**Who needs it**
- System integrators build alignment stations for optics and sensors, each for one customer's site.
- They need a six-axis hexapod positioning platform that bolts to the site's table, metric or inch, without drilling.

**Performance**
- Payload 60 N on a level platform. It may sit up to 75 mm off centre, where some backlash is accepted.
- Travel, other axes centred: ±20 mm both ways across, ±12 mm in height, ±9° of tilt both ways, ±15° about the upright.
- Turning about the upright at 15°/s.
- Steps of 1 µm, with no lost motion on reversal under a centred load.
- Stays put when power is cut.

**Limits**
- Inside a 330 mm circle, cables aside; at most 250 mm high, level at the top of travel.
- At most 8 kg without cabinet, cables or payload.
- Motor supply 24 V, 65 W in continuous running.
- Clean, dry indoor air, 10 to 35 °C.

**Interfaces**
- Table: M6 on 280 and 200 mm circles; M6 on 200 × 100 mm or 1/4 inch on 203.2 × 101.6 mm; two 5 mm dowels 230 mm apart.
- Payload: M6 on 25 and 50 mm grid points and on 125 and 175 mm circles; centre bore 10 H7; two 5 H7 holes 150 mm apart.
- The customer's control cabinet stands up to 2.5 m away. Cables leave on one side.

**Service**
- A worn leg can be changed on site with the payload left on the platform.

**Volume, cost and maker**
- 60 a year.
- Parts and labour: €12,000 each.
- The maker is a precision machine shop. There is no budget for moulds, casting patterns or press tools, and two fitters do all assembly.

The designer's answer:

**What each leg has to do**

I start with six legs in three pairs. Each leans 27° from upright, because its ends lie 83 mm apart sideways and 161 mm in height. That makes it 181 mm long between ball centres at mid travel.

A level move of 25 mm straight along a leg's lean lengthens it by 12.7 mm. A rise of 14 mm lengthens it by 12.6 mm. A tilt of 9°, on a lever of 66 mm, and a turn of 15° need about 10 mm each. A stroke of ±12.8 mm therefore covers the brief in every axis, with some left over.

Turning at 15°/s costs the most speed. At 15° of turn the three lengthening legs have a lever of 40 mm about the upright, so they must run at 0.262 × 40 = 10.5 mm/s; the other three run slower. I design for 12 mm/s.

The payload puts 60 / (6 × 0.889) = 11 N on each leg, and the platform's 2.3 kg adds 4 N.

**Legs that change length**

The alternative is rigid legs whose feet run on level slides in the base. With legs of this length and lean, 12 mm up needs 29 mm of slide and 12 mm down needs 20 mm. Six rails with 49 mm of travel, plus carriages and motors, would crowd a 330 mm circle that also needs table bolts and a way for cables. Telescoping legs leave the base a plain plate.

**Motor beside the screw**

A motor in line with the screw makes the slimmest leg. The geared motor is 44 mm long, which adds at least 44 × 0.889 = 39 mm of height. The platform would then stand about 262 mm high at the top of its travel, over the limit.

I fold the motor back beside the screw, 17.8 mm from its axis. A GT2 belt on pulleys of 12 and 20 teeth joins them through a window in the leg's foot. The motor's mount slides 0.4 mm each way to slacken and tension the belt.

**A screw that holds without power**

A ball screw runs easily, but it can be driven backwards and would need six brakes. A plain M5 × 0.5 screw in a bronze nut has a lead angle of 2°. The friction angle is about 8° at a coefficient of 0.12, so the load can't turn it.

The price is torque: about 0.41 mNm for each newton. The 65 W budget allows 0.45 A a leg, which suits an 8 W motor of 7.5 mNm. With a 4.4:1 planetary head and the belt, the nut gets 7.5 × 4.4 × 20/12 × 0.85 = 47 mNm. After 2 mNm for the bearings and 5 N for key and bush, that lifts 105 N. With poorer grease, at a coefficient of 0.17, it lifts 77 N. At 12 mm/s the motor turns at 10,600 rpm.

The nut turns in a spindle on a matched pair of 688 bearings with 30 N of preload. The screw slides without turning. Its 16 mm rod runs in a lined bush 18 mm across and 10 mm long. A ball bushing for that rod would be at least 24 mm across and 30 mm long, and would cost more.

**Reading and reversing at a micrometre**

An encoder on the motor would miss the gearhead's play and the belt's stretch. I put a disc of 382 lines on the spindle: 0.5 mm / 382 = 1.31 µm of travel a period, which the controller divides further.

Play is taken out in three places.

- Six tension springs pull the plates together. At mid travel each gives 0.2 N/mm × (171 − 76) mm = 19 N, within 4° of its leg's line. A split nut would also close the thread, but it needs adjusting leg by leg as it wears; a spring follows the wear.
- A bronze key stops the rod from turning. A leaf spring holds it on one flank with 10.5 N.
- Each ball joint has its own preload.

A leg thus carries 11.3 + 4.2 + 19 = 34.5 N with a centred payload. At 75 mm off centre, the worst leg gains ⅔ × 60 × 75 / (2 × 0.889 × 74) = 23 N and carries 58 N. With the payload on the far side, the same leg falls to 12 N.

**Joints that swing 25°**

Flexures have no play, but a steel leaf 0.3 mm thick and 10 mm long, bent 25°, sees about 1,300 MPa. I use 10 mm silicon nitride balls in ground sockets of hardened 420 stainless.

A floating cap presses each ball home. Its three springs are compressed 1.6 mm at 4.3 N/mm, which gives 21 N. Under a harder pull the cap lifts 0.15 mm and stops on its screw heads. A pin through each lower ball keeps the leg from spinning.

**Plates and legs at sixty a year**

The 280 mm bolt circle leads to a base on a 300 mm circle. The 175 mm circle leads to a 200 mm platform. In steel, the platform's disc alone would weigh 6.2 kg, so both plates are 6061 aluminium, 25 mm thick.

Castings would need patterns and would still be machined on every working face. The base is milled from plate and the platform is turned and milled. Each is tilted once for every joint, so all six pockets in a plate share one shape. The ball centres are then measured and entered in the controller, which is cheaper than machining them to a few micrometres.

The leg bodies are turned and milled aluminium, with bearing seat and guide bore cut in one chucking. Covers are laser-cut stainless with five bends and need no press tool. Lead screws, bearings, motors, balls and encoders are bought.

**Twelve cables, one exit**

Each leg has a motor cable and an encoder cable, 3 mm thick, gripped in grooves by its cover. They hang in loops in the middle, some of them down into the base's opening, and leave side by side under one clamp. They run on for 3 m. The cabinet supplies 24 V to the motors and 5 V to the sensors.

**Building it and changing a leg**

Legs and joints are finished on the bench. The joints are screwed into both plates, and the legs are locked on the lower stems. The platform is lowered in a jig, the rods run out on to the upper stems, and set screws lock them. Springs and cable clamp follow.

To change a leg, the fitter props the platform 14 mm above mid travel, opens the cable clamp and loosens two set screws. The stems sit 10 and 13.7 mm deep, 23.7 mm together. The rod can run in 26.7 mm, so the leg comes free.

**Check against the brief**

- Payload 60 N, centred: met, about 35 N a leg at mid travel and an estimated 41 N at worst, against 77 N available.
- Payload 75 mm off centre: 58 N at mid travel, against the same 77 N. I estimate up to 70 N at stroke ends with the load still further out; to be tested.
- Travel: met, with ±27.5 and ±25 mm across, ±14 mm in height, ±11.5° and ±10.5° of tilt, and ±19° of turn.
- Turning speed: met, 10.5 mm/s needed and 12 available.
- 1 µm steps and reversal without lost motion: to be tested.
- Holding without power: met by the screw's angle, 2° against a friction angle of about 8°.
- Size: met, 300 mm circle of 330 allowed, and 223 mm high at the top of 250 allowed.
- Mass: met, 7.2 kg against 8 kg.
- Supply: met, 6 × 0.45 A × 24 V = 65 W; short peaks take twice that, and I must ask whether the customer's cabinet can give it.
- Environment: met for clean, dry air; there are no bellows. 10 to 35 °C isn't shown: the fits and the motors' heating have to be worked out at both ends.
- Table and payload interfaces: met. Holes and slots 6.6 mm wide take M6 or 1/4 inch on every table pattern, with dowels 230 mm apart. On top are M6 at 25/25, 25/50 and 50/25 mm and on both circles, the 10 H7 bore, and 5 H7 holes 150 mm apart.
- Cables: met, 3 m from one side.
- Leg change: to be tested; the stems clear by 3 mm.
- Cost: not costed. Before release, quotes and shop hours must be summed against €12,000, and the two fitters' hours against 60 a year. Milled plates, bent covers, plain bushes, measured ball centres and the absence of brakes serve it.

Some weak spots stay open. A side push above roughly 30 N, or mounting on a wall, can unload a screw and let backlash in; if the buyer expects either, the springs must be stronger, and so must the drives that work against them. The plain screws need fresh grease, which I plan for every 2,000 hours until a wear run sets the interval.

design.py (build123d, millimetres) builds the pieces and their assembly, and ends with product, the parts list, where each made piece names the folder of its shop programs. Its other words: bodies: what moves as one, the first standing still; joins: how the copies of a body hold; joints: a tree, each at 0 in the pose drawn; loops: pins that close a linkage; couples: gears, screws, belts and cables; springs: their two ends; cables: drawn only; order: each copy with the way it comes from, and how far; show: about six seconds of the product at work; bends: pressed aside as the other moves; carries: the load of its use; yearly: how many are made in a year; spec: the ratings, loads, sizes and flows of such a product; drives: what moves each axis; tools: tool points with their payload; tolerances: datums, sizes and fits that matter, by piece. Part 1 of 3:

FILE: design.py
"""Six-strut precision hexapod: a round platform on six DC servo screw struts, preloaded by six springs."""
import math

from build123d import *


# ---------------------------------------------------------------- layout
MID_HEIGHT, LIFT = 209, 3
PLATE_T = 25
STRUT_Y = 74  # each pair of struts stands in a plane parallel to a flat of the base
LOW_BALL_X, LOW_BALL_Z, UP_BALL_X = 96.5, 23, 13.5
SEAT_LEAN = 27
STROKE, OVERRUN = 12.8, 1.4  # each way from mid travel, and on to the hard stop
LOW_SWING, UP_SWING, SPIN = 15, 25, 1.5  # of the joints, with the strokes at their ends in any mix, and of a lower ball's pin in its slot
MACHINE_X = 30  # the controller's X axis points to the cable exit
FLATS, CORNERS = (30, 150, 270), (90, 210, 330)
STRUTS = [(turn, hand) for turn in (0, 120, 240) for hand in (1, -1)]
PLATFORM_Z = MID_HEIGHT + LIFT - PLATE_T
MID_LENGTH = math.hypot(LOW_BALL_X - UP_BALL_X, MID_HEIGHT - PLATE_T - LOW_BALL_Z)
LENGTH = math.hypot(LOW_BALL_X - UP_BALL_X, PLATFORM_Z - LOW_BALL_Z)
EXTENDED = LENGTH - MID_LENGTH
PITCH = {1.6: 0.35, 2: 0.4, 3: 0.5, 4: 0.7, 5: 0.8, 6: 1.0}
CLEAR = {1.6: 1.8, 2: 2.4, 3: 3.4, 4: 4.5, 6: 6.6}
FINE = 0.5  # pitch of all fine threads
EDGE = 0.3
SINK = 0.6  # a countersink is this much wider than its hole

# ---------------------------------------------------------------- base
BASE_R, BASE_FLAT, BEVEL, RIM_EDGE = 150, 112.5, 10, 0.6
OPENING_FLAT, OPENING_CORNER, OPENING_R = 61, 80, 15
RELIEF_W, RELIEF_H = 75, 1  # the base stands on three pads
EARTH_BAY_W, EARTH_BAY_H, EARTH_BASE = 40, 8, (66, -4)  # the earth terminal hangs under the rear beam; both terminals' seats are masked from anodising
BOLT_FLOOR, BOLT_RECESS_D, BOLT_CIRCLE_R, CORNER_BOLT_R = 12, 18, 100, 140
GRID_METRIC, GRID_INCH = (100, 50), (101.6, 50.8)
VEE_R, VEE_ANGLE = 7, 30
LEDGE_Z, LEDGE_OUT, LEDGE_SIDE, LEDGE_R = 17.5, 112, 42, 6.5
LOW_ANCHOR = (120, 49.5)  # outward and sideways at a corner
SIDE_HOLE_X, SIDE_HOLE_Z, SIDE_SINK_D, BEAM_HOLE_R, BEAM_HOLE_SIDE = 72.5, 12.5, 6, 90, 30
SIDE_HOLE_DEPTH, BEAM_HOLE_DEPTH = 7, 7
BASE_PIN_R, PIN_D, PIN_DEPTH = 115, 5, 10  # dowel holes 5 H7 in the underside
LOW_POCKET_D = 36

# ---------------------------------------------------------------- platform
TOP_R, TOP_CHAMFER = 100, 2
CENTRE_D, TOP_PIN_R = 10, 75
TOP_THREAD_DEPTH, CENTRE_DEPTH, CENTRE_THREAD = 10, 8, 5
TOP_GRID, TOP_CIRCLES = (25, 50), (125, 175)
UP_POCKET_D = 31  # joint pockets in the underside
UP_ANCHOR = (6, 93.5)
EARTH_TOP, EARTH_DEPTH = (-40, 40), 7

# ---------------------------------------------------------------- spherical joints, from the ball's centre toward the strut
BALL_D, BALL_FLAT, BALL_HOLE_D, BALL_HOLE_Z = 10, 4.3, 4, -3
STEM_D, STEM_NECK_D, STEM_L = 5, BALL_HOLE_D - 0.04, 22
STEM_GROOVE_D, STEM_GROOVE_W = 4.6, 3  # where the foot's set screw bears
BALL_PIN_D, BALL_PIN_L, BALL_PIN_X, PIN_HOLE_D = 2, 12, -4.5, 2.05  # an ISO 8734 pin through each lower ball and stem keeps the strut from spinning
PIN_SLOT_W, PIN_SLOT_R, PIN_SLOT_H = 2.5, (5.2, 7), 3.1
JOINT_D, JOINT_FLOOR, JOINT_SPLIT = 28, -6, -2.5
PILOT_D, SEAT_PILOT_L, PILOT_DEPTH = 8, 2.5, 3.2  # a ground pilot centres the joint in a bore 8 H7, and its flange seats on the pocket's floor
SEAT_SPIGOT_D, SEAT_ROOT_R, SEAT_HOLE_D = 12.5, 0.5, 4.2
JOINT_FLAT, CAP_FLAT = 11.6, 12.6  # of seat and cap; they clear the neighbouring joint
SEAT_BALL_R = BALL_D / 2 + 0.01
CAP_GAP, CAP_REGISTER_D, CAP_CONE = 0.2, 12.6, 30  # the cap stands clear of the seat, and its cone rides on the ball
CAP_RIM_Z, CAP_TOP_Z, CAP_TOP_D, CAP_DOME_R, CAP_THROAT_D, CAP_MOUTH_D = 0.8, 5.5, 12, 20, 7.9, 11
JOINT_SCREW_R, JOINT_NOTCH_W, JOINT_THREAD = 11, 6.2, 5.8
JOINT_SCREW_ANGLES, CAP_SCREW_ANGLES = (90, 210, 330), (30, 150, 270)
CAP_SCREW_R, CAP_NOTCH_W, CAP_SCREW_HEAD = 9.5, 5.4, (5, 2)
CAP_SHOULDER, CAP_SCREW_THREAD, CAP_HOLE_D = (3, 4), 3, 3.3  # the cap's screws are drawn tight on their shoulders
CAP_LIFT = 0.15  # a pull on the strut lifts the cap this far, and then the screws' heads carry it
CAP_SPRING_D, CAP_SPRING_WIRE, CAP_SPRING_COILS, CAP_SPRING_ROOM_D = 4.2, 0.5, 2.5, 4.4
CAP_SPRING_FREE, CAP_SPRING_L = 4.6, 3  # 4.3 N/mm: three press the cap on to the ball with 21 N; 700 MPa in the wire at the lift stop
CAP_SCREW_Z = JOINT_SPLIT + CAP_SHOULDER[1]
CAP_LEDGE_Z, CAP_SPRING_Z = CAP_SCREW_Z - CAP_LIFT, CAP_SCREW_Z - CAP_SPRING_L

# ---------------------------------------------------------------- strut: z from the lower ball's centre, x toward the cover
TIP_Z, TIP_D, SKIRT_Z, FOOT_Z, FOOT_D = 12, 19, 26, 32, 38
CONE_Z, TUBE_Z, TUBE_D, SEAM_Z, NOSE_Z = 54, 68, 22, 135, 156
SPANNER_AF, SPANNER_Z, FOOT_SET_Z = 30, 24.5, 16.5
FOOT_CAP_TURNS = (120, 290, 315, 45, 315, 225)  # each cap stands wherever its thread comes tight
FOOT_SET_ANGLES = (0, 120, 240)  # of three tapped holes, the one nearest the cover takes the set screw, and a straight driver always reaches it
SET_SPOT_D = 3.2  # starts the set screw's drill on the cone
FOOT_THREAD_D, FOOT_SPIGOT_L, FOOT_CUP_D, FOOT_CUP_Z = 35, 4.5, 31.5, 28
CEILING_Z, PULLEY_ROOM_D, STEP_Z = 39, 20, 48.5
RING_THREAD_D, RING_L, RING_BORE_D, RING_SLOT = 17, 4.5, 13.6, (2.5, 1.2)
BEARING_Z, BEARING_D, BEARING_BORE, BEARING_W = 53.5, 16, 8, 5  # a duplex pair of size 688, back to back; its faces are ground so that 30 N of preload closes them
BEARING_TOP = BEARING_Z + 2 * BEARING_W
GUIDE_BORE_D, ROD_ROOM_D = 13, 16.3
NOSE_THREAD_D, NOSE_THREAD_L, NOSE_PILOT_L, NOSE_LIP = 19, 3.8, 4, 3  # the body's pilot centres the nose by the bush's own bore
BUSH_D, BUSH_L = 18, 10  # H7 seat for a wrapped bush ISO 3547 16 x 18 x 10, whose oversize of 0.03 to 0.065 is left out
BED_X, BED_R = 9.4, 1.6  # the flat under motor and board
WINDOW_W, WINDOW_Z, WINDOW_R, WINDOW_X = 12.8, 40.3, 2.1, 4  # way for the belt
GROOVE_W, GROOVE_Y = 3.4, 8.35  # the cover's sides grip the motor cable and the encoder cable in these grooves, squeezed by a tenth
CABLE_HOLE, CABLE_HOLE_D, CABLE_HOLE_Z = (7.2, 11), 4.6, 56  # from the encoder's room up under the cover; the cable's plug passes it lengthwise
CHANNEL_X, CHANNEL_Z = 6, 66  # floor and upper end of the channel that leads this hole out on to the bed

ROD_D, ROD_TOP_GAP = 16, 8.3
ROD_SET_DOWN = 5.5  # far enough under the platform for a straight driver
ROD_Z = 94  # the rod's lower end at mid travel
ROD_L = round(MID_LENGTH - ROD_TOP_GAP - ROD_Z, 1)
ROD_TAIL_D, ROD_TAIL_L, ROD_SOCKET, ROD_THREAD = 12.4, 36, 3.5, 10.6
ROD_ROOM_Z = ROD_Z + ROD_TAIL_L - STROKE - OVERRUN  # the rod's shoulder meets this step at the lower hard stop
GUIDE_RING_D, GUIDE_RING_BORE, GUIDE_RING_L, GUIDE_RING_Z = 12.9, 9, 4, 0.1  # it has play enough for the nut to centre the screw
KEY_Z, KEY_SEAT_X, KEY_W, KEY_L, KEY_H = 115, 4.4, 4.6, 14.8, 4.9  # KEY_Z: the flag at mid travel
KEY_NOTCH, KEY_FLOOR, KEY_HOLE_D, KEY_THREAD = (3, 7.6), 2.2, 2.2, 4.8  # room for the key's screw
KEY_RELIEF, KEY_RELIEF_Z, KEY_RELIEF_R = 0.3, 1.5, 2  # only the pad beside the flag touches the key way
FLAG_L, FLAG_W, FLAG_TOP = 2, 1.5, 10.2
KEY_WAY_W, KEY_WAY_R, KEY_WAY_Z = 5, 2.1, (64.4, KEY_Z + KEY_W / 2 + STROKE + OVERRUN)  # its upper end is the upper hard stop
LEAF_T, LEAF_R, LEAF_ROOT, LEAF_BEND, LEAF_TIP = 0.8, 3.2, 8.1, 13.2, 2
KEY_SLIT = LEAF_T + 0.02
LEAF_LEAN, LEAF_TURN, LEAF_FREE = 7, 27, 4  # bent 4 degrees further than it sits, 1.2 at the skid past the slit's play: 10.5 N and 720 MPa
SCREW_D, SCREW_L, SCREW_COLLAR, SCREW_AF = 5, 43, (10, 2), 8  # lead screw M5 x 0.5
SCREW_PILOT, SCREW_UNDERCUT, SCREW_TENON = (4.98, 2.9), (4.6, 0.5), 9.5  # the rod's anodising takes half of the pilot's play
SPINDLE_Z, SPINDLE_BORE_D, SPINDLE_HEAD, SPINDLE_THREAD, SPINDLE_RELIEF_L = 35.4, 5.5, (10.6, 5.5), 3, 0.9
TOMMY_Z, TOMMY_D = 65.5, 2  # a pin through the key way holds the spindle while its hub is tightened; the hole also vents the bore
NUT_SPIGOT, NUT_TOP, NUT_WELL = (8, 3.8), 7.5, (7.5, 1.2)  # the well holds the screw's grease
NUT_Z = BEARING_TOP + SPINDLE_HEAD[1]
PULLEY_Z, PULLEY_FLANGE, PULLEY_FACE, PULLEY_L = 40.7, 0.5, 3.7, 7.5
BELT_PITCH, BELT_W, BELT_T, MOTOR_TEETH, SPINDLE_TEETH = 2, 3, 0.75, 12, 20  # GT2
MOTOR_PULLEY_D, SPINDLE_PULLEY_D = 10, 15.5
SPACER_D, SPACER_L = 10.4, BEARING_Z - PULLEY_Z - PULLEY_L
MOTOR_X, MOTOR_D, MOTOR_L, MOTOR_SHAFT_D, MOTOR_PILOT, MOTOR_SCREW_R = 17.8, 16, 44, 3, (7, 1.5), 6
MOUNT_T, MOUNT_W, MOUNT_CORNER, MOUNT_SCREW, MOUNT_RECESS = 3, 20.4, 4, (12, 8.4), (3.4, 1.8)
MOUNT_EDGE, MOUNT_SLOT_W, MOUNT_SLIDE = 0.6, 2.5, 0.4  # the mount slides each way in slots, to slacken and to tension the belt
HUB_D, HUB_L, HUB_SPIGOT_L, HUB_AF, HUB_HEX_L, DISC_D, DISC_BORE, DISC_T = 12, 6.9, 1.5, 8, 3, 20, 10, 1
HUB_PILOT, HUB_THREAD, HUB_HOLE = (8.02, 2.2), 6.1, 7  # depths from the hub's open end
SHIELD_D, SHIELD_T, SHIELD_PILOT_L, SHIELD_COLLAR, SHIELD_BORE, SHIELD_NOTCH_R = 32.4, 1, 0.6, (14.4, 0.8), 12.4, 2.7
HEAD_R, HEAD_T, HEAD_ANGLE, HEAD_SCREW_R, HEAD_SCREW_ANGLE, HEAD_THREAD = (7.5, 15.4), 3.4, 42, 12.6, 28, 5.4
SOCKET_R, SOCKET_L, SOCKET_DEPTH, ENCODER_PLUG, PLUG_KEY, PLUG_GRIP = (6.9, 15.1), 4, 2.8, (7.4, 3.6, 1.8), 0.5, 0.04  # the head's socket, which grips an 8-way JST SUR plug
BOARD_Z, BOARD_L, BOARD_W, BOARD_T, BOARD_R, POST_L = 96.5, 36.5, 15, 1, 1, 7
BOARD_SCREWS, BOARD_HOLE_D = ((105.5, 4.7), (112, -4.7)), 2.2
BOARD_SLIDE = 0.3  # the board slides each way in slots, to set the origin between two index marks
POST_AF, POST_STUD, POST_THREAD = 4, 3, 4.5  # the stud ends 1 short of the guide ring's path
PLUG_Z, MOTOR_PLUG = 123, (21.8, -2.5, 100.5)  # the mouths of the board's two sockets
SWITCH_BODY, SWITCH_GAP = (4, 5.5, 4), (3, 2.8)  # TCPT1300X01
SENSOR_REACH = STROKE + 0.5 + FLAG_L / 2  # origin and limit switch trip 0.5 past the stroke and stay dark up to the hard stop

COVER_T, COVER_BEND_R, COVER_IN = 1, 1, 11.05
COVER_X, COVER_BACK_X, COVER_NOTCH_X, COVER_TOP_X = 27.2, -3.5, 15.8, 18.5
COVER_FOOT_Z, COVER_LEDGE_Z, COVER_KNEE_Z, COVER_TOP_Z = 38.7, 58.6, 118, 138
COVER_CORNER_R, COVER_GAP = 4, 0.25
COVER_RELIEF = (1.6, 1.2)  # where the sides' bends end
COVER_LID_X, COVER_SOLE_X = 6.5, 19.6  # where the two end flaps stop
COVER_SCREW_Z = (105, 112)
GROOVE_Z = sum(COVER_SCREW_Z) / 2

# ---------------------------------------------------------------- springs, cable clamp, earth lead
SPRING_D, SPRING_WIRE, SPRING_COILS = 12, 1.1, 50
SPRING_FREE = 76  # 0.2 N/mm: 16 to 22 N over all poses
ANCHOR_THREAD, ANCHOR_IN, ANCHOR_EYE_Z, ANCHOR_TOP, ANCHOR_NECK_D, ANCHOR_EYE_D = 4, 5.5, 6, 8, 3.4, 1.7
ANCHOR_NUT_T = 2
ANCHOR_DEPTH = 7
CABLE_D, CABLE_PITCH = 3, 3.2
CLAMP_R, CLAMP_W, CLAMP_T, CLAMP_CORNER, CLAMP_SCREW_R, CLAMP_RECESS = (84, 112), 72, 6, 2, 106, (6, 3)
CLAMP_WAY = (40, 2.7)  # squeezes the twelve cables by a tenth
LUG_D, LUG_T, LUG_NECK, SLEEVE_D, SLEEVE_L, LUG_TURN = 8, 0.8, 6.5, 5, 10, 150


# ---------------------------------------------------------------- places
def on_strut(point, strut):
    """A point or direction of strut 1, carried over to another strut."""
    turn, hand = strut
    return Vector(point[0] * hand, point[1], point[2]).rotate(Axis.Z, turn)


def polar(r, angle, side=0.0):
    """The point r out along angle, and side to the left of that line."""
    c, s = math.cos(math.radians(angle)), math.sin(math.radians(angle))
    return r * c - side * s, r * s + side * c


def machine(x, y):
    """A point given in the controller's X and Y."""
    return polar(x, MACHINE_X, y)


def square_to(direction, axis):
    return (direction - axis * direction.dot(axis)).normalized()


def low_ball(strut):
    return on_strut((-LOW_BALL_X, -STRUT_Y, LOW_BALL_Z), strut)


def up_ball(strut, z=PLATFORM_Z):
    return on_strut((-UP_BALL_X, -STRUT_Y, z), strut)


def strut_plane(strut):
    """z along the strut; the cover points out over the strut's corner."""
    axis = (up_ball(strut) - low_ball(strut)).normalized()
    return Plane(low_ball(strut), square_to(on_strut((*polar(1, CORNERS[1]), 0), strut), axis), axis)


def seat_axis(strut):
    return on_strut((math.sin(math.radians(SEAT_LEAN)), 0, math.cos(math.radians(SEAT_LEAN))), strut)


def low_joint(strut):
    """z toward the strut, y away from the neighbouring joint."""
    axis = seat_axis(strut)
    return Plane(low_ball(strut), square_to(strut_plane(strut).x_dir * strut[1], axis), axis)


def up_joint(strut, z=PLATFORM_Z):
    axis = -seat_axis(strut)
    return Plane(up_ball(strut, z), square_to(on_strut((-1, 0, 0), strut), axis).cross(axis), axis)


def low_anchor(strut):
    return on_strut((*polar(LOW_ANCHOR[0], CORNERS[1], LOW_ANCHOR[1]), LEDGE_Z), strut)


def up_anchor(strut, z=PLATFORM_Z):
    return on_strut((-UP_ANCHOR[0], -UP_ANCHOR[1], z), strut)


def spring_ends(strut):
    return low_anchor(strut) + Vector(0, 0, ANCHOR_EYE_Z), up_anchor(strut) - Vector(0, 0, ANCHOR_EYE_Z)


def spring_plane(strut):
    """The loops lie in the plane of the base's flat."""
    low, up = spring_ends(strut)
    axis = (up - low).normalized()
    return Plane(low, square_to(on_strut((1, 0, 0), strut), axis), axis)


SPRING_L = round((spring_ends(STRUTS[0])[1] - spring_ends(STRUTS[0])[0]).length, 1)
JOINT_SCREWS = [polar(JOINT_SCREW_R, a) for a in JOINT_SCREW_ANGLES]
CAP_SCREWS = [polar(CAP_SCREW_R, a) for a in CAP_SCREW_ANGLES]
HEAD_SCREWS = [polar(HEAD_SCREW_R, 180 + way * HEAD_SCREW_ANGLE) for way in (1, -1)]
MOUNT_SCREWS = [(MOUNT_SCREW[0], way * MOUNT_SCREW[1]) for way in (1, -1)]
BEAM_HOLES = [polar(BEAM_HOLE_R, a, way * BEAM_HOLE_SIDE) for a in FLATS for way in (1, -1)]
CLAMP_SCREWS = [(r, way * BEAM_HOLE_SIDE) for r in (BEAM_HOLE_R, CLAMP_SCREW_R) for way in (1, -1)]
CORNER_BOLTS = [polar(CORNER_BOLT_R, a) for a in CORNERS]
QUADRANTS = [(1, 1), (-1, 1), (-1, -1), (1, -1)]
INNER_BOLTS = [machine(i * polar(BOLT_CIRCLE_R, 30)[0], j * GRID_METRIC[1]) for i, j in QUADRANTS]
# Slots for M6 on a metric breadboard, or 1/4-20 on an inch one
GRID_SLOTS = [tuple(machine(i * x, j * y) for x, y in (GRID_METRIC, GRID_INCH)) for i, j in QUADRANTS]
AXIS_SLOTS = [tuple(machine(0, way * y) for y in (BOLT_CIRCLE_R, GRID_INCH[0])) for way in (1, -1)]
BOLT_RECESSES = [(bolt, middle) for bolt, middle in zip(INNER_BOLTS, [((a[0] + b[0]) / 2, (a[1] + b[1]) / 2) for a, b in GRID_SLOTS])] + AXIS_SLOTS
BASE_PINS = [machine(0, way * BASE_PIN_R) for way in (1, -1)]
TOP_PINS = [machine(0, way * TOP_PIN_R) for way in (1, -1)]
TOP_THREADS = ([polar(TOP_GRID[0] * math.sqrt(2), MACHINE_X + a) for a in range(0, 360, 90)]
               + [machine(i * x, j * y) for i, j in QUADRANTS for x, y in (TOP_GRID[:1] * 2, TOP_GRID, TOP_GRID[::-1])]
               + [polar(d / 2, MACHINE_X + a) for d in TOP_CIRCLES for a in range(0, 360, 60)])


# ---------------------------------------------------------------- sketches and features used by several pieces
def outline(points, plane=Plane.XY):
    """A closed sketch through points; a third number is the radius of an arc to that point, positive clockwise."""
    with BuildSketch(plane) as sketch:
        with BuildLine():
            for a, b in zip(points, points[1:] + points[:1]):
                RadiusArc(a[:2], b[:2], b[2]) if len(b) > 2 else Line(a[:2], b[:2])
        make_face()
    return sketch.sketch


def section(*runs):
    """The half section of a turned piece: (r, z) points up the outside, then those up the inside."""
    outside, inside = runs[0], runs[1] if len(runs) > 1 else [(0, runs[0][0][1]), (0, runs[0][-1][1])]
    back = [(*a[:2], *(-r for r in b[2:])) for a, b in zip(inside, inside[1:] + [inside[-1][:2]])][::-1]
    return outline(outside + back, Plane.XZ)


def groove(d0, d1, z0, z1):
    return outline([(d0 / 2, z0), (d1 / 2, z0), (d1 / 2, z1), (d0 / 2, z1)], Plane.XZ)


def ring(d, z0, z1, edge=EDGE):
    """A diameter from z0 to z1 with both ends chamfered; a negative edge for a bore."""
    return [(d / 2 - edge, z0), (d / 2, z0 + abs(edge)), (d / 2, z1 - abs(edge)), (d / 2 - edge, z1)]


def tap_drill(d):
    return round(d - PITCH[d], 2)


def drill_depth(d, thread):
    return thread + 2 * PITCH[d]


def tapped(d, depth):
    """A blind tapped hole at the current locations."""
    Hole(d / 2, depth)
    Hole(tap_drill(d) / 2, drill_depth(d, depth))


def countersink(d):
    """A 90 degree countersink of that diameter at the current locations."""
    Cone(d / 4, d / 2, d / 4, align=DOWN, mode=Mode.SUBTRACT)


def sunk(sketch, floor):
    """A recess in the base from that floor up, with its rim chamfered."""
    extrude(Pos(0, 0, floor) * sketch, PLATE_T, dir=(0, 0, 1), mode=Mode.SUBTRACT)
    rim = Pos(0, 0, PLATE_T - RIM_EDGE) * sketch
    for face in rim.faces():
        extrude(face if face.normal_at().Z > 0 else -face, RIM_EDGE, taper=-45, mode=Mode.SUBTRACT)


def relief(d):
    """The root diameter of the relief behind a fine outside thread."""
    return d - 1.4 * FINE


UP = (Align.CENTER, Align.CENTER, Align.MIN)
DOWN = (Align.CENTER, Align.CENTER, Align.MAX)
RELIEF_L, INNER_RELIEF_L = 1.1, 1.5


# ---------------------------------------------------------------- plates
def opening(grow=0.0):
    """The six-sided opening of the base, with round corners."""
    with BuildSketch() as sketch:
        RegularPolygon(OPENING_FLAT + grow, 3, major_radius=False, rotation=CORNERS[0])
        RegularPolygon(OPENING_CORNER + grow, 3, major_radius=False, rotation=FLATS[0], mode=Mode.INTERSECT)
        fillet(sketch.vertices(), OPENING_R + grow)
    return sketch.sketch


def vee_points(reach=20):
    """The notch round a corner bolt, along +x."""
    side = polar(VEE_R, 90 + VEE_ANGLE)
    far = polar(reach, VEE_ANGLE, VEE_R)
    return [(CORNER_BOLT_R + far[0], far[1]), (CORNER_BOLT_R + side[0], side[1]), (CORNER_BOLT_R + side[0], -side[1], -VEE_R), (CORNER_BOLT_R + far[0], -far[1])]


def ledge_points(way, reach=45):
    """The ledge for a spring anchor, at a corner along +x."""
    return [(LEDGE_OUT + reach, way * LEDGE_SIDE), (LEDGE_OUT + LEDGE_R, way * LEDGE_SIDE), (LEDGE_OUT, way * (LEDGE_SIDE + LEDGE_R), way * LEDGE_R), (LEDGE_OUT, way * (LEDGE_SIDE + reach))]


def joint_pocket(d):
    """The pocket, pilot bore and three tapped holes of one joint, about its ball's centre."""
    with BuildPart() as pocket:
        with Locations((0, 0, JOINT_FLOOR)):
            Cylinder(d / 2, d, align=UP)
            Cylinder(PILOT_D / 2, PILOT_DEPTH, align=DOWN)
            Cone(PILOT_D / 2, (PILOT_D + SINK) / 2, SINK / 2, align=DOWN)
            with Locations(*JOINT_SCREWS):
                Cylinder(3 / 2, JOINT_THREAD, align=DOWN)
                Cylinder(tap_drill(3) / 2, drill_depth(3, JOINT_THREAD), align=DOWN)
    return pocket.part


def make_base():
    with BuildPart() as base:
        revolve(section([(BASE_R, 0), (BASE_R, PLATE_T - BEVEL), (BASE_R - BEVEL, PLATE_T)]), Axis.Z)
        for a in FLATS:
            flat = [(BASE_FLAT, 0), (BASE_R, 0), (BASE_R, PLATE_T), (BASE_FLAT - RIM_EDGE, PLATE_T), (BASE_FLAT, PLATE_T - RIM_EDGE)]
            extrude(outline(flat, Plane.XZ.rotated((0, 0, a))), BASE_R, both=True, mode=Mode.SUBTRACT)
        extrude(opening(), PLATE_T, mode=Mode.SUBTRACT)
        extrude(Pos(0, 0, PLATE_T - BEVEL) * opening(), BEVEL, taper=-45, mode=Mode.SUBTRACT)
        with PolarLocations(BASE_FLAT - RELIEF_W / 2, 3, FLATS[0]):
            Box(RELIEF_W, RELIEF_W, RELIEF_H, align=UP, mode=Mode.SUBTRACT)
        with PolarLocations(BASE_FLAT - RELIEF_W / 2, 1, MACHINE_X):
            Box(RELIEF_W, EARTH_BAY_W, EARTH_BAY_H, align=UP, mode=Mode.SUBTRACT)
        for a in CORNERS:
            sunk(outline(vee_points(), Plane.XY.rotated((0, 0, a))), BOLT_FLOOR)
            for way in (1, -1):
                sunk(outline(ledge_points(way), Plane.XY.rotated((0, 0, a))), LEDGE_Z)
        with BuildSketch(mode=Mode.PRIVATE) as recesses:
            for a, b in BOLT_RECESSES:
                SlotArc(Edge.make_line(a, b), BOLT_RECESS_D)
        sunk(recesses.sketch, BOLT_FLOOR)
        with BuildSketch():
            for a, b in GRID_SLOTS + AXIS_SLOTS:
                SlotArc(Edge.make_line(a, b), CLEAR[6])
            with Locations(*INNER_BOLTS, *CORNER_BOLTS):
                Circle(CLEAR[6] / 2)
        extrude(amount=PLATE_T, mode=Mode.SUBTRACT)
        with Locations(*[low_joint(s) for s in STRUTS]):
            add(joint_pocket(LOW_POCKET_D), mode=Mode.SUBTRACT)
        with Locations(*[low_anchor(s) for s in STRUTS]):
            tapped(ANCHOR_THREAD, ANCHOR_DEPTH)
        with Locations(*[(x, y, PLATE_T) for x, y in BEAM_HOLES + [machine(*p) for p in CLAMP_SCREWS[2:]]]):
            tapped(3, BEAM_HOLE_DEPTH)
            countersink(3 + SINK)
        with Locations(*[Plane(on_strut((-SIDE_HOLE_X, -BASE_FLAT, SIDE_HOLE_Z), s), z_dir=on_strut((0, -1, 0), s)) for s in STRUTS]):
            tapped(5, SIDE_HOLE_DEPTH)
            countersink(SIDE_SINK_D)
        with Locations(*BASE_PINS):
            Hole(PIN_D / 2, PIN_DEPTH)
            Hole(PIN_D / 2 - 0.1, PIN_DEPTH + 0.6)
        with Locations((*machine(*EARTH_BASE), EARTH_BAY_H)):
            tapped(4, EARTH_DEPTH)
    return base.part


TOP_OUTSIDE = [(TOP_R - TOP_CHAMFER, 0), (TOP_R, TOP_CHAMFER), (TOP_R, PLATE_T - RIM_EDGE), (TOP_R - RIM_EDGE, PLATE_T)]


def make_top_plate():
    with BuildPart() as plate:
        revolve(section(TOP_OUTSIDE), Axis.Z)
        with Locations((0, 0, PLATE_T)):
            Hole(CENTRE_D / 2, CENTRE_DEPTH)  # 10 H7
            countersink(CENTRE_D + SINK)
            tapped(6, CENTRE_DEPTH + CENTRE_THREAD)
            with Locations(*TOP_THREADS):
                tapped(6, TOP_THREAD_DEPTH)
                countersink(6 + SINK)
            with Locations(*TOP_PINS):  # 5 H7
                Hole(PIN_D / 2, PIN_DEPTH)
                Hole(PIN_D / 2 - 0.1, PIN_DEPTH + 0.6)
                countersink(PIN_D + SINK)
        with Locations(*[up_joint(s, 0) for s in STRUTS]):
            add(joint_pocket(UP_POCKET_D), mode=Mode.SUBTRACT)
        with Locations(*[up_anchor(s, 0) for s in STRUTS]):
            tapped(ANCHOR_THREAD, ANCHOR_DEPTH)
        with Locations(machine(*EARTH_TOP)):
            tapped(4, EARTH_DEPTH)
    return plate.part


def make_cable_clamp():
    """In the controller's X and Y, from the top of the base."""
    with BuildPart() as clamp:
        with BuildSketch():
            with Locations((sum(CLAMP_R) / 2, 0)):
                RectangleRounded(CLAMP_R[1] - CLAMP_R[0], CLAMP_W, CLAMP_CORNER)
        extrude(amount=CLAMP_T)
        with Locations((sum(CLAMP_R) / 2, 0)):
            Box(CLAMP_W, *CLAMP_WAY, align=UP, mode=Mode.SUBTRACT)
        with Locations(*[(x, y, CLAMP_T) for x, y in CLAMP_SCREWS]):
            CounterBoreHole(CLEAR[3] / 2, CLAMP_RECESS[0] / 2, CLAMP_RECESS[1], CLAMP_T)
    return clamp.part


# ---------------------------------------------------------------- spherical joint
def on_ball(r, d):
    """How far from its centre a sphere of radius r is d across."""
    return math.sqrt(r * r - d * d / 4)


def pin_slot():
    """The way for the ball's pin, half in the seat and half in the cap."""
    with BuildPart() as slot:
        with BuildSketch():
            with Locations((sum(PIN_SLOT_R) / 2, 0)):
                SlotCenterToCenter(PIN_SLOT_R[1] - PIN_SLOT_R[0], PIN_SLOT_W)
        extrude(amount=PIN_SLOT_H, both=True)
    return slot.part


SEAT_FOOT = JOINT_FLOOR - SEAT_PILOT_L
SEAT_PILOT_D, SEAT_FIT_D = PILOT_D - 0.01, SEAT_SPIGOT_D - 0.03
SEAT_OUTSIDE = ([*ring(SEAT_PILOT_D, SEAT_FOOT, JOINT_FLOOR, 0.5)[:2], (SEAT_PILOT_D / 2, JOINT_FLOOR)] + ring(JOINT_D, JOINT_FLOOR, JOINT_SPLIT)
                + [(SEAT_FIT_D / 2 + SEAT_ROOT_R, JOINT_SPLIT), (SEAT_FIT_D / 2, JOINT_SPLIT + SEAT_ROOT_R, SEAT_ROOT_R)] + ring(SEAT_FIT_D, JOINT_SPLIT, 0)[2:])
SEAT_INSIDE = [(SEAT_HOLE_D / 2, SEAT_FOOT), (SEAT_HOLE_D / 2, -on_ball(SEAT_BALL_R, SEAT_HOLE_D)), (SEAT_BALL_R, 0, -SEAT_BALL_R)]


def make_joint_seat():
    with BuildPart() as seat:
        revolve(section(SEAT_OUTSIDE, SEAT_INSIDE), Axis.Z)
        with Locations(*JOINT_SCREWS):
            Hole(CLEAR[3] / 2)
        with Locations(*CAP_SCREWS):
            Hole(2 / 2)
        add(pin_slot(), mode=Mode.SUBTRACT)
        split(bisect_by=Plane.XZ.offset(JOINT_FLAT), keep=Keep.BOTTOM)
    return seat.part


CAP_Z = JOINT_SPLIT + CAP_GAP
CAP_APEX, CAP_SLOPE = SEAT_BALL_R / math.sin(math.radians(CAP_CONE)), math.tan(math.radians(CAP_CONE))
CAP_OUTSIDE = ring(JOINT_D, CAP_Z, CAP_RIM_Z)[:2] + [(JOINT_D / 2, CAP_RIM_Z), (CAP_TOP_D / 2, CAP_TOP_Z, -CAP_DOME_R)]
CAP_INSIDE = [*ring(CAP_REGISTER_D, CAP_Z, CAP_GAP, -EDGE)[:2], (CAP_REGISTER_D / 2, CAP_GAP), ((CAP_APEX - CAP_GAP) * CAP_SLOPE, CAP_GAP),
              (CAP_THROAT_D / 2, CAP_APEX - CAP_THROAT_D / 2 / CAP_SLOPE), (CAP_MOUTH_D / 2, CAP_TOP_Z)]


def make_joint_cap():
    """It floats on three shoulder screws, each with a spring in a pocket whose rim is the lift stop; the joint's fixing screws pass it and bear on the seat."""
    with BuildPart() as cap:
        revolve(section(CAP_OUTSIDE, CAP_INSIDE), Axis.Z)
        with BuildSketch():
            with PolarLocations(JOINT_SCREW_R + JOINT_NOTCH_W / 2, 3, JOINT_SCREW_ANGLES[0]):
                SlotCenterToCenter(JOINT_NOTCH_W, JOINT_NOTCH_W)
        extrude(amount=CAP_TOP_Z, both=True, mode=Mode.SUBTRACT)
        with BuildSketch(Plane.XY.offset(CAP_LEDGE_Z)):
            with PolarLocations(CAP_SCREW_R + JOINT_NOTCH_W / 2, 3, CAP_SCREW_ANGLES[0]):
                SlotCenterToCenter(JOINT_NOTCH_W, CAP_NOTCH_W)
        extrude(amount=CAP_TOP_Z, mode=Mode.SUBTRACT)
        with Locations(*[(x, y, CAP_LEDGE_Z) for x, y in CAP_SCREWS]):
            CounterBoreHole(CAP_HOLE_D / 2, CAP_SPRING_ROOM_D / 2, CAP_LEDGE_Z - CAP_SPRING_Z)
        add(pin_slot(), mode=Mode.SUBTRACT)
        split(bisect_by=Plane.XZ.offset(CAP_FLAT), keep=Keep.BOTTOM)
    return cap.part


def make_cap_spring():
    with BuildPart() as spring:
        revolve(groove(CAP_SPRING_D - 2 * CAP_SPRING_WIRE, CAP_SPRING_D, 0, CAP_SPRING_L), Axis.Z)
    return spring.part


def make_ball():
    with BuildPart() as ball:
        Sphere(BALL_D / 2)
        split(bisect_by=Plane.XY.offset(BALL_FLAT), keep=Keep.BOTTOM)
        with Locations((0, 0, BALL_FLAT)):
            Hole(BALL_HOLE_D / 2, BALL_FLAT - BALL_HOLE_Z)
        with Locations(Plane.YZ):
            Hole(PIN_HOLE_D / 2)
    return ball.part


STEM_FIT_D = STEM_D - 0.02
STEM_OUTSIDE = [*ring(STEM_NECK_D, BALL_HOLE_Z, 0)[:2], (STEM_NECK_D / 2, 6.5), (STEM_FIT_D / 2, 7.5), *ring(STEM_FIT_D, 0, STEM_L, 0.7)[2:]]


def make_ball_stem():
    with BuildPart() as stem:
        revolve(section(STEM_OUTSIDE), Axis.Z)
        revolve(groove(STEM_GROOVE_D, STEM_D, FOOT_SET_Z - STEM_GROOVE_W / 2, FOOT_SET_Z + STEM_GROOVE_W / 2), Axis.Z, mode=Mode.SUBTRACT)
        with Locations(Plane.YZ):
            Hole(PIN_HOLE_D / 2)
    return stem.part


def stem_socket(mouth, floor):
    """A reamed 5 H7 hole with a flat floor, for a ball stem or the lead screw's pilot."""
    way = 1 if floor > mouth else -1
    points = [(STEM_D / 2 + EDGE, mouth), (STEM_D / 2, mouth + way * EDGE), (STEM_D / 2, floor - way * 0.5), (STEM_D / 2 - 0.1, floor - way * 0.5), (STEM_D / 2 - 0.1, floor)]
    return section(points)


# ---------------------------------------------------------------- strut housing
FOOT_SPIGOT_Z = FOOT_Z + FOOT_SPIGOT_L
FOOT_CAP_OUTSIDE = [(TIP_D / 2, TIP_Z), (FOOT_D / 2, SKIRT_Z), *ring(FOOT_D, SKIRT_Z, FOOT_Z, 0.2)[2:], (FOOT_THREAD_D / 2, FOOT_Z), *ring(FOOT_THREAD_D, FOOT_Z, FOOT_SPIGOT_Z, 0.4)[2:]]
FOOT_SET_X = 9.5


def make_foot_cap():
    with BuildPart() as cap:
        revolve(section(FOOT_CAP_OUTSIDE), Axis.Z)
        revolve(groove(relief(FOOT_THREAD_D), FOOT_D, FOOT_Z, FOOT_Z + RELIEF_L), Axis.Z, mode=Mode.SUBTRACT)
        revolve(groove(0, FOOT_CUP_D, FOOT_CUP_Z, FOOT_SPIGOT_Z), Axis.Z, mode=Mode.SUBTRACT)
        revolve(stem_socket(TIP_Z, STEM_L), Axis.Z, mode=Mode.SUBTRACT)
        with PolarLocations(SPANNER_AF / 2, 2):
            Box(FOOT_D, FOOT_D, SPANNER_Z, align=(Align.MIN, Align.CENTER, Align.MIN), mode=Mode.SUBTRACT)
        with Locations(*[Plane((0, 0, FOOT_SET_Z), z_dir=polar(1, a)) for a in FOOT_SET_ANGLES]):
            Cylinder(3 / 2, FOOT_D, align=UP, mode=Mode.SUBTRACT)
            with Locations((0, 0, FOOT_SET_X)):
                Cylinder(SET_SPOT_D / 2, FOOT_D, align=UP, mode=Mode.SUBTRACT)
    return cap.part


NOSE_THREAD_Z, NOSE_PILOT_D = SEAM_Z + NOSE_THREAD_L, BUSH_D - 0.02
BODY_TOP, BED_TOP = NOSE_THREAD_Z + NOSE_PILOT_L, SEAM_Z + RELIEF_L / 2
BODY_OUTSIDE = [*ring(FOOT_D, FOOT_Z, CONE_Z, 0.2)[:2], (FOOT_D / 2, CONE_Z), (TUBE_D / 2, TUBE_Z), *ring(TUBE_D, TUBE_Z, SEAM_Z)[2:], (NOSE_THREAD_D / 2, SEAM_Z),
                (NOSE_THREAD_D / 2, NOSE_THREAD_Z - 0.5), (NOSE_PILOT_D / 2, NOSE_THREAD_Z), *ring(NOSE_PILOT_D, SEAM_Z, BODY_TOP)[2:]]
BODY_FOOT_BORES = [(FOOT_THREAD_D / 2, FOOT_Z), (FOOT_THREAD_D / 2, CEILING_Z), (PULLEY_ROOM_D / 2, CEILING_Z), (PULLEY_ROOM_D / 2, STEP_Z), (RING_THREAD_D / 2, STEP_Z), (RING_THREAD_D / 2, BEARING_Z + EDGE),
                   (BEARING_D / 2 + EDGE, BEARING_Z + EDGE), (BEARING_D / 2, BEARING_Z + 2 * EDGE), (BEARING_D / 2, BEARING_TOP), (GUIDE_BORE_D / 2, BEARING_TOP)]
BODY_TUBE_BORES = [(GUIDE_BORE_D / 2, ROD_ROOM_Z - EDGE), (GUIDE_BORE_D / 2 + EDGE, ROD_ROOM_Z), (ROD_ROOM_D / 2, ROD_ROOM_Z), (ROD_ROOM_D / 2, BODY_TOP)]
BODY_RELIEFS = [(FOOT_THREAD_D + 0.2, CEILING_Z), (RING_THREAD_D + 0.2, BEARING_Z + EDGE)]
KEY_WAY_Y = (-KEY_W / 2, KEY_WAY_W - KEY_W / 2)  # the flanks for the key's pad, which takes the torque of lifting, and for its spring
SIDE_X, SIDE_Y, SIDE_Z = COVER_BACK_X - 0.6, COVER_IN - 0.1, COVER_LEDGE_Z - 0.4  # the steps in the cone that take the cover's sides


def make_strut_body():
    bed = Plane((BED_X, 0, 0), (0, 1, 0), (1, 0, 0))
    with BuildPart() as body:
        revolve(section(BODY_OUTSIDE, BODY_FOOT_BORES + BODY_TUBE_BORES), Axis.Z)
        revolve(groove(relief(NOSE_THREAD_D), TUBE_D, SEAM_Z, SEAM_Z + RELIEF_L), Axis.Z, mode=Mode.SUBTRACT)
        for d, z in BODY_RELIEFS:
            revolve(groove(0, d, z - INNER_RELIEF_L, z), Axis.Z, mode=Mode.SUBTRACT)
        with BuildSketch(bed):
            with Locations((0, STEP_Z)):
                RectangleRounded(2 * COVER_IN, BED_TOP - STEP_Z, BED_R, align=(Align.CENTER, Align.MIN))
                Rectangle(WINDOW_W, 4 * WINDOW_R)
        extrude(amount=FOOT_D, mode=Mode.SUBTRACT)
        with BuildSketch(bed.offset(WINDOW_X - BED_X)):
            with Locations((0, WINDOW_Z)):
                RectangleRounded(WINDOW_W, STEP_Z - WINDOW_Z, WINDOW_R, align=(Align.CENTER, Align.MIN))
            with Locations((KEY_WAY_Y[0], KEY_WAY_Z[0])):
                RectangleRounded(KEY_WAY_W, KEY_WAY_Z[1] - KEY_WAY_Z[0], KEY_WAY_R, align=Align.MIN)
        extrude(amount=FOOT_D, mode=Mode.SUBTRACT)
        with BuildSketch(bed.offset(CHANNEL_X - BED_X)):
            with Locations((COVER_IN, STEP_Z)):
                RectangleRounded(GROOVE_W, CHANNEL_Z - STEP_Z, BED_R, align=(Align.MAX, Align.MIN))
        extrude(amount=FOOT_D, mode=Mode.SUBTRACT)
        for way in (1, -1):
            with BuildSketch(Plane.XZ.offset(way * SIDE_Y)):
                with Locations((SIDE_X, SIDE_Z)):
                    RectangleRounded(FOOT_D, TUBE_Z + 3 - SIDE_Z, COVER_CORNER_R, align=Align.MIN)
            extrude(amount=way * FOOT_D, mode=Mode.SUBTRACT)
            with BuildSketch(Plane.XZ.offset(way * GROOVE_Y)):
                with Locations((0, GROOVE_Z)):
                    Rectangle(FOOT_D, GROOVE_W)
            extrude(amount=way * TUBE_D, mode=Mode.SUBTRACT)
        with Locations(*[Plane.XZ * Pos(0, z) for z in COVER_SCREW_Z]):
            Hole(2 / 2)
        with Locations(*[bed * Pos(y, z) for z, y in BOARD_SCREWS]):
            Hole(2 / 2, BED_X)
        with BuildSketch(Plane.XY.offset(CEILING_Z)):
            with Locations(*MOUNT_SCREWS):
                SlotCenterToCenter(2 * MOUNT_SLIDE, MOUNT_SLOT_W)
        extrude(amount=STEP_Z - CEILING_Z, mode=Mode.SUBTRACT)
        with Locations((0, 0, CEILING_Z)):
            with Locations(CABLE_HOLE):
                Cylinder(CABLE_HOLE_D / 2, CABLE_HOLE_Z - CEILING_Z, align=UP, mode=Mode.SUBTRACT)
                Cone((CABLE_HOLE_D + SINK) / 2, CABLE_HOLE_D / 2, SINK / 2, align=UP, mode=Mode.SUBTRACT)
            with Locations(*HEAD_SCREWS):
                tapped(2, HEAD_THREAD)
    return body.part


BUSH_Z = NOSE_Z - NOSE_LIP - BUSH_L
NOSE_RELIEF_Z = NOSE_THREAD_Z + INNER_RELIEF_L
NOSE_OUTSIDE = ring(TUBE_D, SEAM_Z, NOSE_Z)[:2] + ring(TUBE_D, SEAM_Z, NOSE_Z, 0.6)[2:]
NOSE_INSIDE = [(NOSE_THREAD_D / 2, SEAM_Z), (NOSE_THREAD_D / 2, NOSE_RELIEF_Z), (BUSH_D / 2 + 0.2, NOSE_RELIEF_Z), (BUSH_D / 2, NOSE_RELIEF_Z + 0.4), (BUSH_D / 2, NOSE_Z - NOSE_LIP),
               (ROD_ROOM_D / 2, NOSE_Z - NOSE_LIP), (ROD_ROOM_D / 2, NOSE_Z)]


def make_nose():
    with BuildPart() as nose:
        revolve(section(NOSE_OUTSIDE, NOSE_INSIDE), Axis.Z)
        revolve(groove(0, NOSE_THREAD_D + 0.2, NOSE_THREAD_Z, NOSE_RELIEF_Z), Axis.Z, mode=Mode.SUBTRACT)
    return nose.part


COVER_OUT_R = COVER_BEND_R + COVER_T
COVER_SLOPE = math.degrees(math.atan2(COVER_X - COVER_TOP_X, COVER_TOP_Z - COVER_KNEE_Z))
COVER_WEB, COVER_FLAP = COVER_IN - COVER_BEND_R, COVER_IN - COVER_GAP  # half widths
COVER_FOLD_Z = (COVER_FOOT_Z + COVER_OUT_R, COVER_KNEE_Z - 0.5 - COVER_RELIEF[0])  # the sides' bends run between these
COVER_LID_R = TUBE_D / 2 + COVER_GAP
COVER_HOLE_D = 2.6  # room to set the cover clear of motor and nose


def cover_side_points():
    """A side of the cover in x and z, from the lower end of its bend round to the upper end."""
    root, deep = COVER_X - COVER_OUT_R, COVER_X - COVER_OUT_R - COVER_RELIEF[1]
    low, high, w = *COVER_FOLD_Z, COVER_RELIEF[0]
    shoulder = COVER_KNEE_Z + COVER_OUT_R / math.tan(math.radians(COVER_SLOPE))
    return [(root, low), (root, COVER_FOOT_Z), (COVER_NOTCH_X, COVER_FOOT_Z), (COVER_NOTCH_X, COVER_LEDGE_Z),
            (COVER_BACK_X + COVER_CORNER_R, COVER_LEDGE_Z), (COVER_BACK_X, COVER_LEDGE_Z + COVER_CORNER_R, COVER_CORNER_R), (COVER_BACK_X, COVER_TOP_Z), (COVER_TOP_X, COVER_TOP_Z),
            (root, shoulder), (root, high + w), (deep, high + w), (deep, high, -w / 2 - 1e-4), (root, high)]


def make_cover():
    spine = [(COVER_SOLE_X, COVER_FOOT_Z), (COVER_X, COVER_FOOT_Z), (COVER_X, COVER_KNEE_Z), (COVER_TOP_X, COVER_TOP_Z), (COVER_LID_X, COVER_TOP_Z)]
    with BuildPart() as cover:
        with BuildSketch(Plane.XZ):
            with BuildLine():
                FilletPolyline(*spine, radius=COVER_OUT_R)
                offset(amount=COVER_T, side=Side.LEFT, kind=Kind.INTERSECTION)
            make_face()
        extrude(amount=COVER_FLAP, both=True)
        with Locations((0, 0, COVER_TOP_Z)):
            Hole(COVER_LID_R, 2 * COVER_T)
        for way in (1, -1):
            with Locations((COVER_X, way * (COVER_WEB + 1), 0)):
                Box(2 * COVER_X, 2, COVER_KNEE_Z + 1, align=UP, mode=Mode.SUBTRACT)
        for way in (1, -1):
            with BuildSketch(Plane.XY.offset(COVER_FOLD_Z[0])):
                with Locations((COVER_X - COVER_OUT_R, way * COVER_WEB)):
                    Circle(COVER_OUT_R)
                    Circle(COVER_BEND_R, mode=Mode.SUBTRACT)
                    Rectangle(COVER_OUT_R, COVER_OUT_R, align=(Align.MIN, Align.MIN if way > 0 else Align.MAX), mode=Mode.INTERSECT)
            extrude(amount=COVER_FOLD_Z[1] - COVER_FOLD_Z[0])
            extrude(outline(cover_side_points(), Plane.XZ.offset(-way * COVER_IN)), COVER_T, dir=(0, way, 0))
        with Locations(*[Plane.XZ * Pos(0, z) for z in COVER_SCREW_Z]):
            Hole(COVER_HOLE_D / 2, TUBE_D)
    return cover.part


# ---------------------------------------------------------------- sliding parts, z from the rod's lower end
ROD_SHOULDER, ROD_SPIGOT_D, ROD_FIT_D = GUIDE_RING_Z + GUIDE_RING_L, GUIDE_RING_BORE - 0.02, ROD_D - 0.04
ROD_OUTSIDE = [*ring(ROD_SPIGOT_D, 0, ROD_SHOULDER)[:2], (ROD_SPIGOT_D / 2, ROD_SHOULDER), *ring(ROD_TAIL_D, ROD_SHOULDER, ROD_TAIL_L)[:2], (ROD_TAIL_D / 2, ROD_TAIL_L),
               *ring(ROD_FIT_D, ROD_TAIL_L, ROD_L, 0.5)]
ROD_STEM_FLOOR = MID_LENGTH - STEM_L - ROD_Z

KEY_SPAN, KEY_FIT_W, KEY_SCREW_X = KEY_L - KEY_W, KEY_W - 0.02, sum(KEY_NOTCH) / 2  # KEY_SPAN: between the centres of the key's round ends


def make_rod():
    with BuildPart() as rod:
        revolve(section(ROD_OUTSIDE), Axis.Z)
        revolve(stem_socket(ROD_L, ROD_STEM_FLOOR), Axis.Z, mode=Mode.SUBTRACT)
        revolve(stem_socket(0, ROD_SOCKET), Axis.Z, mode=Mode.SUBTRACT)
        tapped(4, ROD_THREAD)
        with BuildSketch(Plane.YZ.offset(KEY_SEAT_X)):
            with Locations((0, KEY_Z - ROD_Z - KEY_SPAN / 2)):
                SlotCenterToCenter(KEY_SPAN, KEY_W, rotation=90)
        extrude(amount=ROD_D, mode=Mode.SUBTRACT)
        with Locations(Plane((KEY_SEAT_X, 0, KEY_Z - ROD_Z - KEY_SCREW_X), z_dir=(1, 0, 0))):
            tapped(2, KEY_THREAD)
        with Locations(Plane((0, 0, ROD_L - ROD_SET_DOWN), z_dir=(1, 0, 0))):
            Cylinder(3 / 2, ROD_D, align=UP, mode=Mode.SUBTRACT)
    return rod.part


GUIDE_RING_OUTSIDE, GUIDE_RING_INSIDE = ring(GUIDE_RING_D, 0, GUIDE_RING_L, 0.4), ring(GUIDE_RING_BORE, 0, GUIDE_RING_L, -EDGE)


def make_guide_ring():
    """Bonded on the rod's spigot; the screw's collar stands clear of it."""
    with BuildPart() as guide:
        revolve(section(GUIDE_RING_OUTSIDE, GUIDE_RING_INSIDE), Axis.Z)
    return guide.part


KEY_RELIEF_AT = (KEY_SCREW_X - 1, KEY_RELIEF - KEY_FIT_W / 2 - KEY_RELIEF_R)


def make_guide_key():
    """Keeps the rod from turning, and carries the flag for both optical switches. From the flag's foot: x down the strut, z outward."""
    with BuildPart() as key:
        with BuildSketch():
            with Locations((KEY_SPAN / 2, 0)):
                SlotCenterToCenter(KEY_SPAN, KEY_FIT_W)
        extrude(amount=KEY_H)
        Box(FLAG_L, FLAG_W, FLAG_TOP, align=UP)
        with BuildSketch(Plane.XY.offset(KEY_RELIEF_Z)):
            with Locations((KEY_RELIEF_AT[0] + KEY_L / 2, KEY_RELIEF_AT[1])):
                SlotCenterToCenter(KEY_L, 2 * KEY_RELIEF_R)
        extrude(amount=KEY_H, mode=Mode.SUBTRACT)
        with Locations((KEY_SCREW_X, 0, KEY_FLOOR)):
            Box(KEY_NOTCH[1] - KEY_NOTCH[0], KEY_W, KEY_H, align=UP, mode=Mode.SUBTRACT)
            Box(KEY_L, KEY_SLIT, KEY_H, align=(Align.MIN, Align.CENTER, Align.MIN), mode=Mode.SUBTRACT)
            Hole(KEY_HOLE_D / 2)
    return key.part


LEAF_W, LEAF_MID_R = KEY_H - KEY_FLOOR, LEAF_R + LEAF_T / 2
LEAF_CROWN = LEAF_MID_R * (math.tan(math.radians(LEAF_TURN / 2)) * math.sin(math.radians(LEAF_LEAN)) + math.cos(math.radians(LEAF_LEAN)) - 1)  # the skid's arc lies this far inside its corner
LEAF_ARM = (LEAF_CROWN + KEY_WAY_Y[1] - LEAF_T / 2) / math.sin(math.radians(LEAF_LEAN))


def make_key_spring():
    """Soldered into the key's slit. Its skid rides on one flank of the key way and holds the key's pad on the other, so that the screw can't turn back with its nut.
    It meets the torque of lowering and the upper ball's friction, together 49 to 70 mNm under the centred payload, with 83 mNm."""
    knee = Vector(LEAF_BEND, 0) + Vector(polar(LEAF_ARM, LEAF_LEAN))
    with BuildPart() as leaf:
        with BuildSketch(Plane.XY.offset(KEY_FLOOR)):
            with BuildLine():
                FilletPolyline((LEAF_ROOT, 0), (LEAF_BEND, 0), knee, knee + Vector(polar(LEAF_TIP, LEAF_LEAN - LEAF_TURN)), radius=LEAF_MID_R)
            trace(line_width=LEAF_T)
        extrude(amount=LEAF_W, dir=(0, 0, 1))
    return leaf.part


# ---------------------------------------------------------------- turning parts, z from the lower face unless noted
SPINDLE_SHOULDER = BEARING_TOP - SPINDLE_Z
SPINDLE_L = SPINDLE_SHOULDER + SPINDLE_HEAD[1]
SPINDLE_FLAT = (3.7, PULLEY_Z + PULLEY_L - SPINDLE_Z - 3.6, 4)  # height over the axis, start and length
SPINDLE_OUTSIDE = [*ring(BEARING_BORE, 0, SPINDLE_SHOULDER, 0.4)[:2], (BEARING_BORE / 2, SPINDLE_SHOULDER), (SPINDLE_HEAD[0] / 2, SPINDLE_SHOULDER), *ring(SPINDLE_HEAD[0], 0, SPINDLE_L, 0.2)[2:]]
SPINDLE_INSIDE = [(SPINDLE_BORE_D / 2, 0), (SPINDLE_BORE_D / 2, SPINDLE_L - NUT_SPIGOT[1] - 0.2), (NUT_SPIGOT[0] / 2, SPINDLE_L - NUT_SPIGOT[1] - 0.2), *ring(NUT_SPIGOT[0], 0, SPINDLE_L, -EDGE)[2:]]


def make_spindle():
    with BuildPart() as spindle:
        revolve(section(SPINDLE_OUTSIDE, SPINDLE_INSIDE), Axis.Z)
        revolve(groove(relief(BEARING_BORE), BEARING_D, SPINDLE_THREAD, SPINDLE_THREAD + SPINDLE_RELIEF_L), Axis.Z, mode=Mode.SUBTRACT)
        with Locations((SPINDLE_FLAT[0] + 1, 0, SPINDLE_FLAT[1])):
            Box(2, BEARING_BORE, SPINDLE_FLAT[2], align=UP, mode=Mode.SUBTRACT)
        with Locations(Plane((0, 0, TOMMY_Z - SPINDLE_Z), z_dir=(1, 0, 0))):
            Cylinder(TOMMY_D / 2, SPINDLE_HEAD[0], align=UP, mode=Mode.SUBTRACT)
    return spindle.part


NUT_FIT_D = NUT_SPIGOT[0] - 0.02
NUT_OUTSIDE = [*ring(NUT_FIT_D, -NUT_SPIGOT[1], 0)[:2], (NUT_FIT_D / 2, 0), *ring(SPINDLE_HEAD[0], 0, NUT_TOP, 0.2)]


def make_lead_nut():
    """Bonded into the spindle; the six springs keep its thread on one flank. z from the shoulder."""
    with BuildPart() as nut:
        revolve(section(NUT_OUTSIDE), Axis.Z)
        Hole(SCREW_D / 2)
        with Locations((0, 0, NUT_TOP)):
            Hole(NUT_WELL[0] / 2, NUT_WELL[1])
    return nut.part


RING_OUTSIDE, RING_INSIDE = ring(RING_THREAD_D, 0, RING_L, 0.4), [(RING_BORE_D / 2, 0), (RING_BORE_D / 2, RING_L)]


def make_bearing_nut():
    with BuildPart() as nut:
        revolve(section(RING_OUTSIDE, RING_INSIDE), Axis.Z)
        Box(RING_SLOT[0], 2 * RING_THREAD_D, RING_SLOT[1], align=UP, mode=Mode.SUBTRACT)
    return nut.part


SPACER_OUTSIDE, SPACER_INSIDE = ring(SPACER_D, 0, SPACER_L, 0.2), [(BEARING_BORE / 2 + 0.05, 0), (BEARING_BORE / 2 + 0.05, SPACER_L)]


def make_spindle_spacer():
    with BuildPart() as spacer:
        revolve(section(SPACER_OUTSIDE, SPACER_INSIDE), Axis.Z)
    return spacer.part


HUB_END, HUB_FIT_D, HUB_HEX_D = -HUB_SPIGOT_L - HUB_HEX_L, DISC_BORE - 0.04, 9
HUB_OUTSIDE = [*ring(HUB_HEX_D, HUB_END, 0, 0.4)[:2], (HUB_HEX_D / 2, -HUB_SPIGOT_L), *ring(HUB_FIT_D, -HUB_SPIGOT_L, 0)[:2], (HUB_FIT_D / 2, 0), (HUB_D / 2, 0), *ring(HUB_D, 0, HUB_L)[2:]]
HUB_MOUTH = [(HUB_PILOT[0] / 2, HUB_L - HUB_PILOT[1]), *ring(HUB_PILOT[0], 0, HUB_L, -0.2)[2:]]


def make_encoder_hub():
    """The spindle's lock nut: a cap that keeps the screw's grease in, centred on the journal. Its hexagon stands below the code disc. z from the disc's seat."""
    with BuildPart() as hub:
        revolve(section(HUB_OUTSIDE), Axis.Z)
        revolve(section(HUB_MOUTH), Axis.Z, mode=Mode.SUBTRACT)
        with Locations((0, 0, HUB_L)):
            Hole(BEARING_BORE / 2, HUB_THREAD)
            Hole((BEARING_BORE - FINE) / 2, HUB_HOLE)
        with BuildSketch(Plane.XY.offset(HUB_END)):
            Circle(HUB_D)
            RegularPolygon(HUB_AF / 2, 6, major_radius=False, mode=Mode.SUBTRACT)
        extrude(amount=HUB_HEX_L, mode=Mode.SUBTRACT)
    return hub.part


SHIELD_PILOT_D, SHIELD_STEP = PULLEY_ROOM_D - 0.05, SHIELD_T + SHIELD_PILOT_L
SHIELD_H = SHIELD_STEP + SHIELD_COLLAR[1]
SHIELD_OUTSIDE = [(SHIELD_D / 2, 0), (SHIELD_D / 2, SHIELD_T), (SHIELD_PILOT_D / 2, SHIELD_T), *ring(SHIELD_PILOT_D, 0, SHIELD_STEP, 0.2)[2:], (SHIELD_COLLAR[0] / 2, SHIELD_STEP), (SHIELD_COLLAR[0] / 2, SHIELD_H)]
SHIELD_INSIDE = [(SHIELD_BORE / 2, 0), (SHIELD_BORE / 2, SHIELD_H)]
SHIELD_CABLE_WAY = (CABLE_HOLE, tuple(1.5 * v for v in CABLE_HOLE))  # open to the rim, so that the shield comes off past the cable


def make_dust_shield():
    """Shuts the encoder's room off from the belt; its collar and the pulley's flange make a labyrinth. The encoder head clamps it."""
    with BuildPart() as shield:
        revolve(section(SHIELD_OUTSIDE, SHIELD_INSIDE), Axis.Z)
        with Locations(*HEAD_SCREWS):
            Hole(CLEAR[2] / 2)
        with BuildSketch():
            SlotArc(Edge.make_line(*SHIELD_CABLE_WAY), GROOVE_W)
        extrude(amount=SHIELD_T, mode=Mode.SUBTRACT)
        with Locations(*MOUNT_SCREWS):
            Hole(SHIELD_NOTCH_R)
    return shield.part


MOUNT_HOLES = [(x - MOTOR_X, y) for x, y in MOUNT_SCREWS]
MOTOR_SCREWS = [polar(MOTOR_SCREW_R, a) for a in (90, 210, 330)]
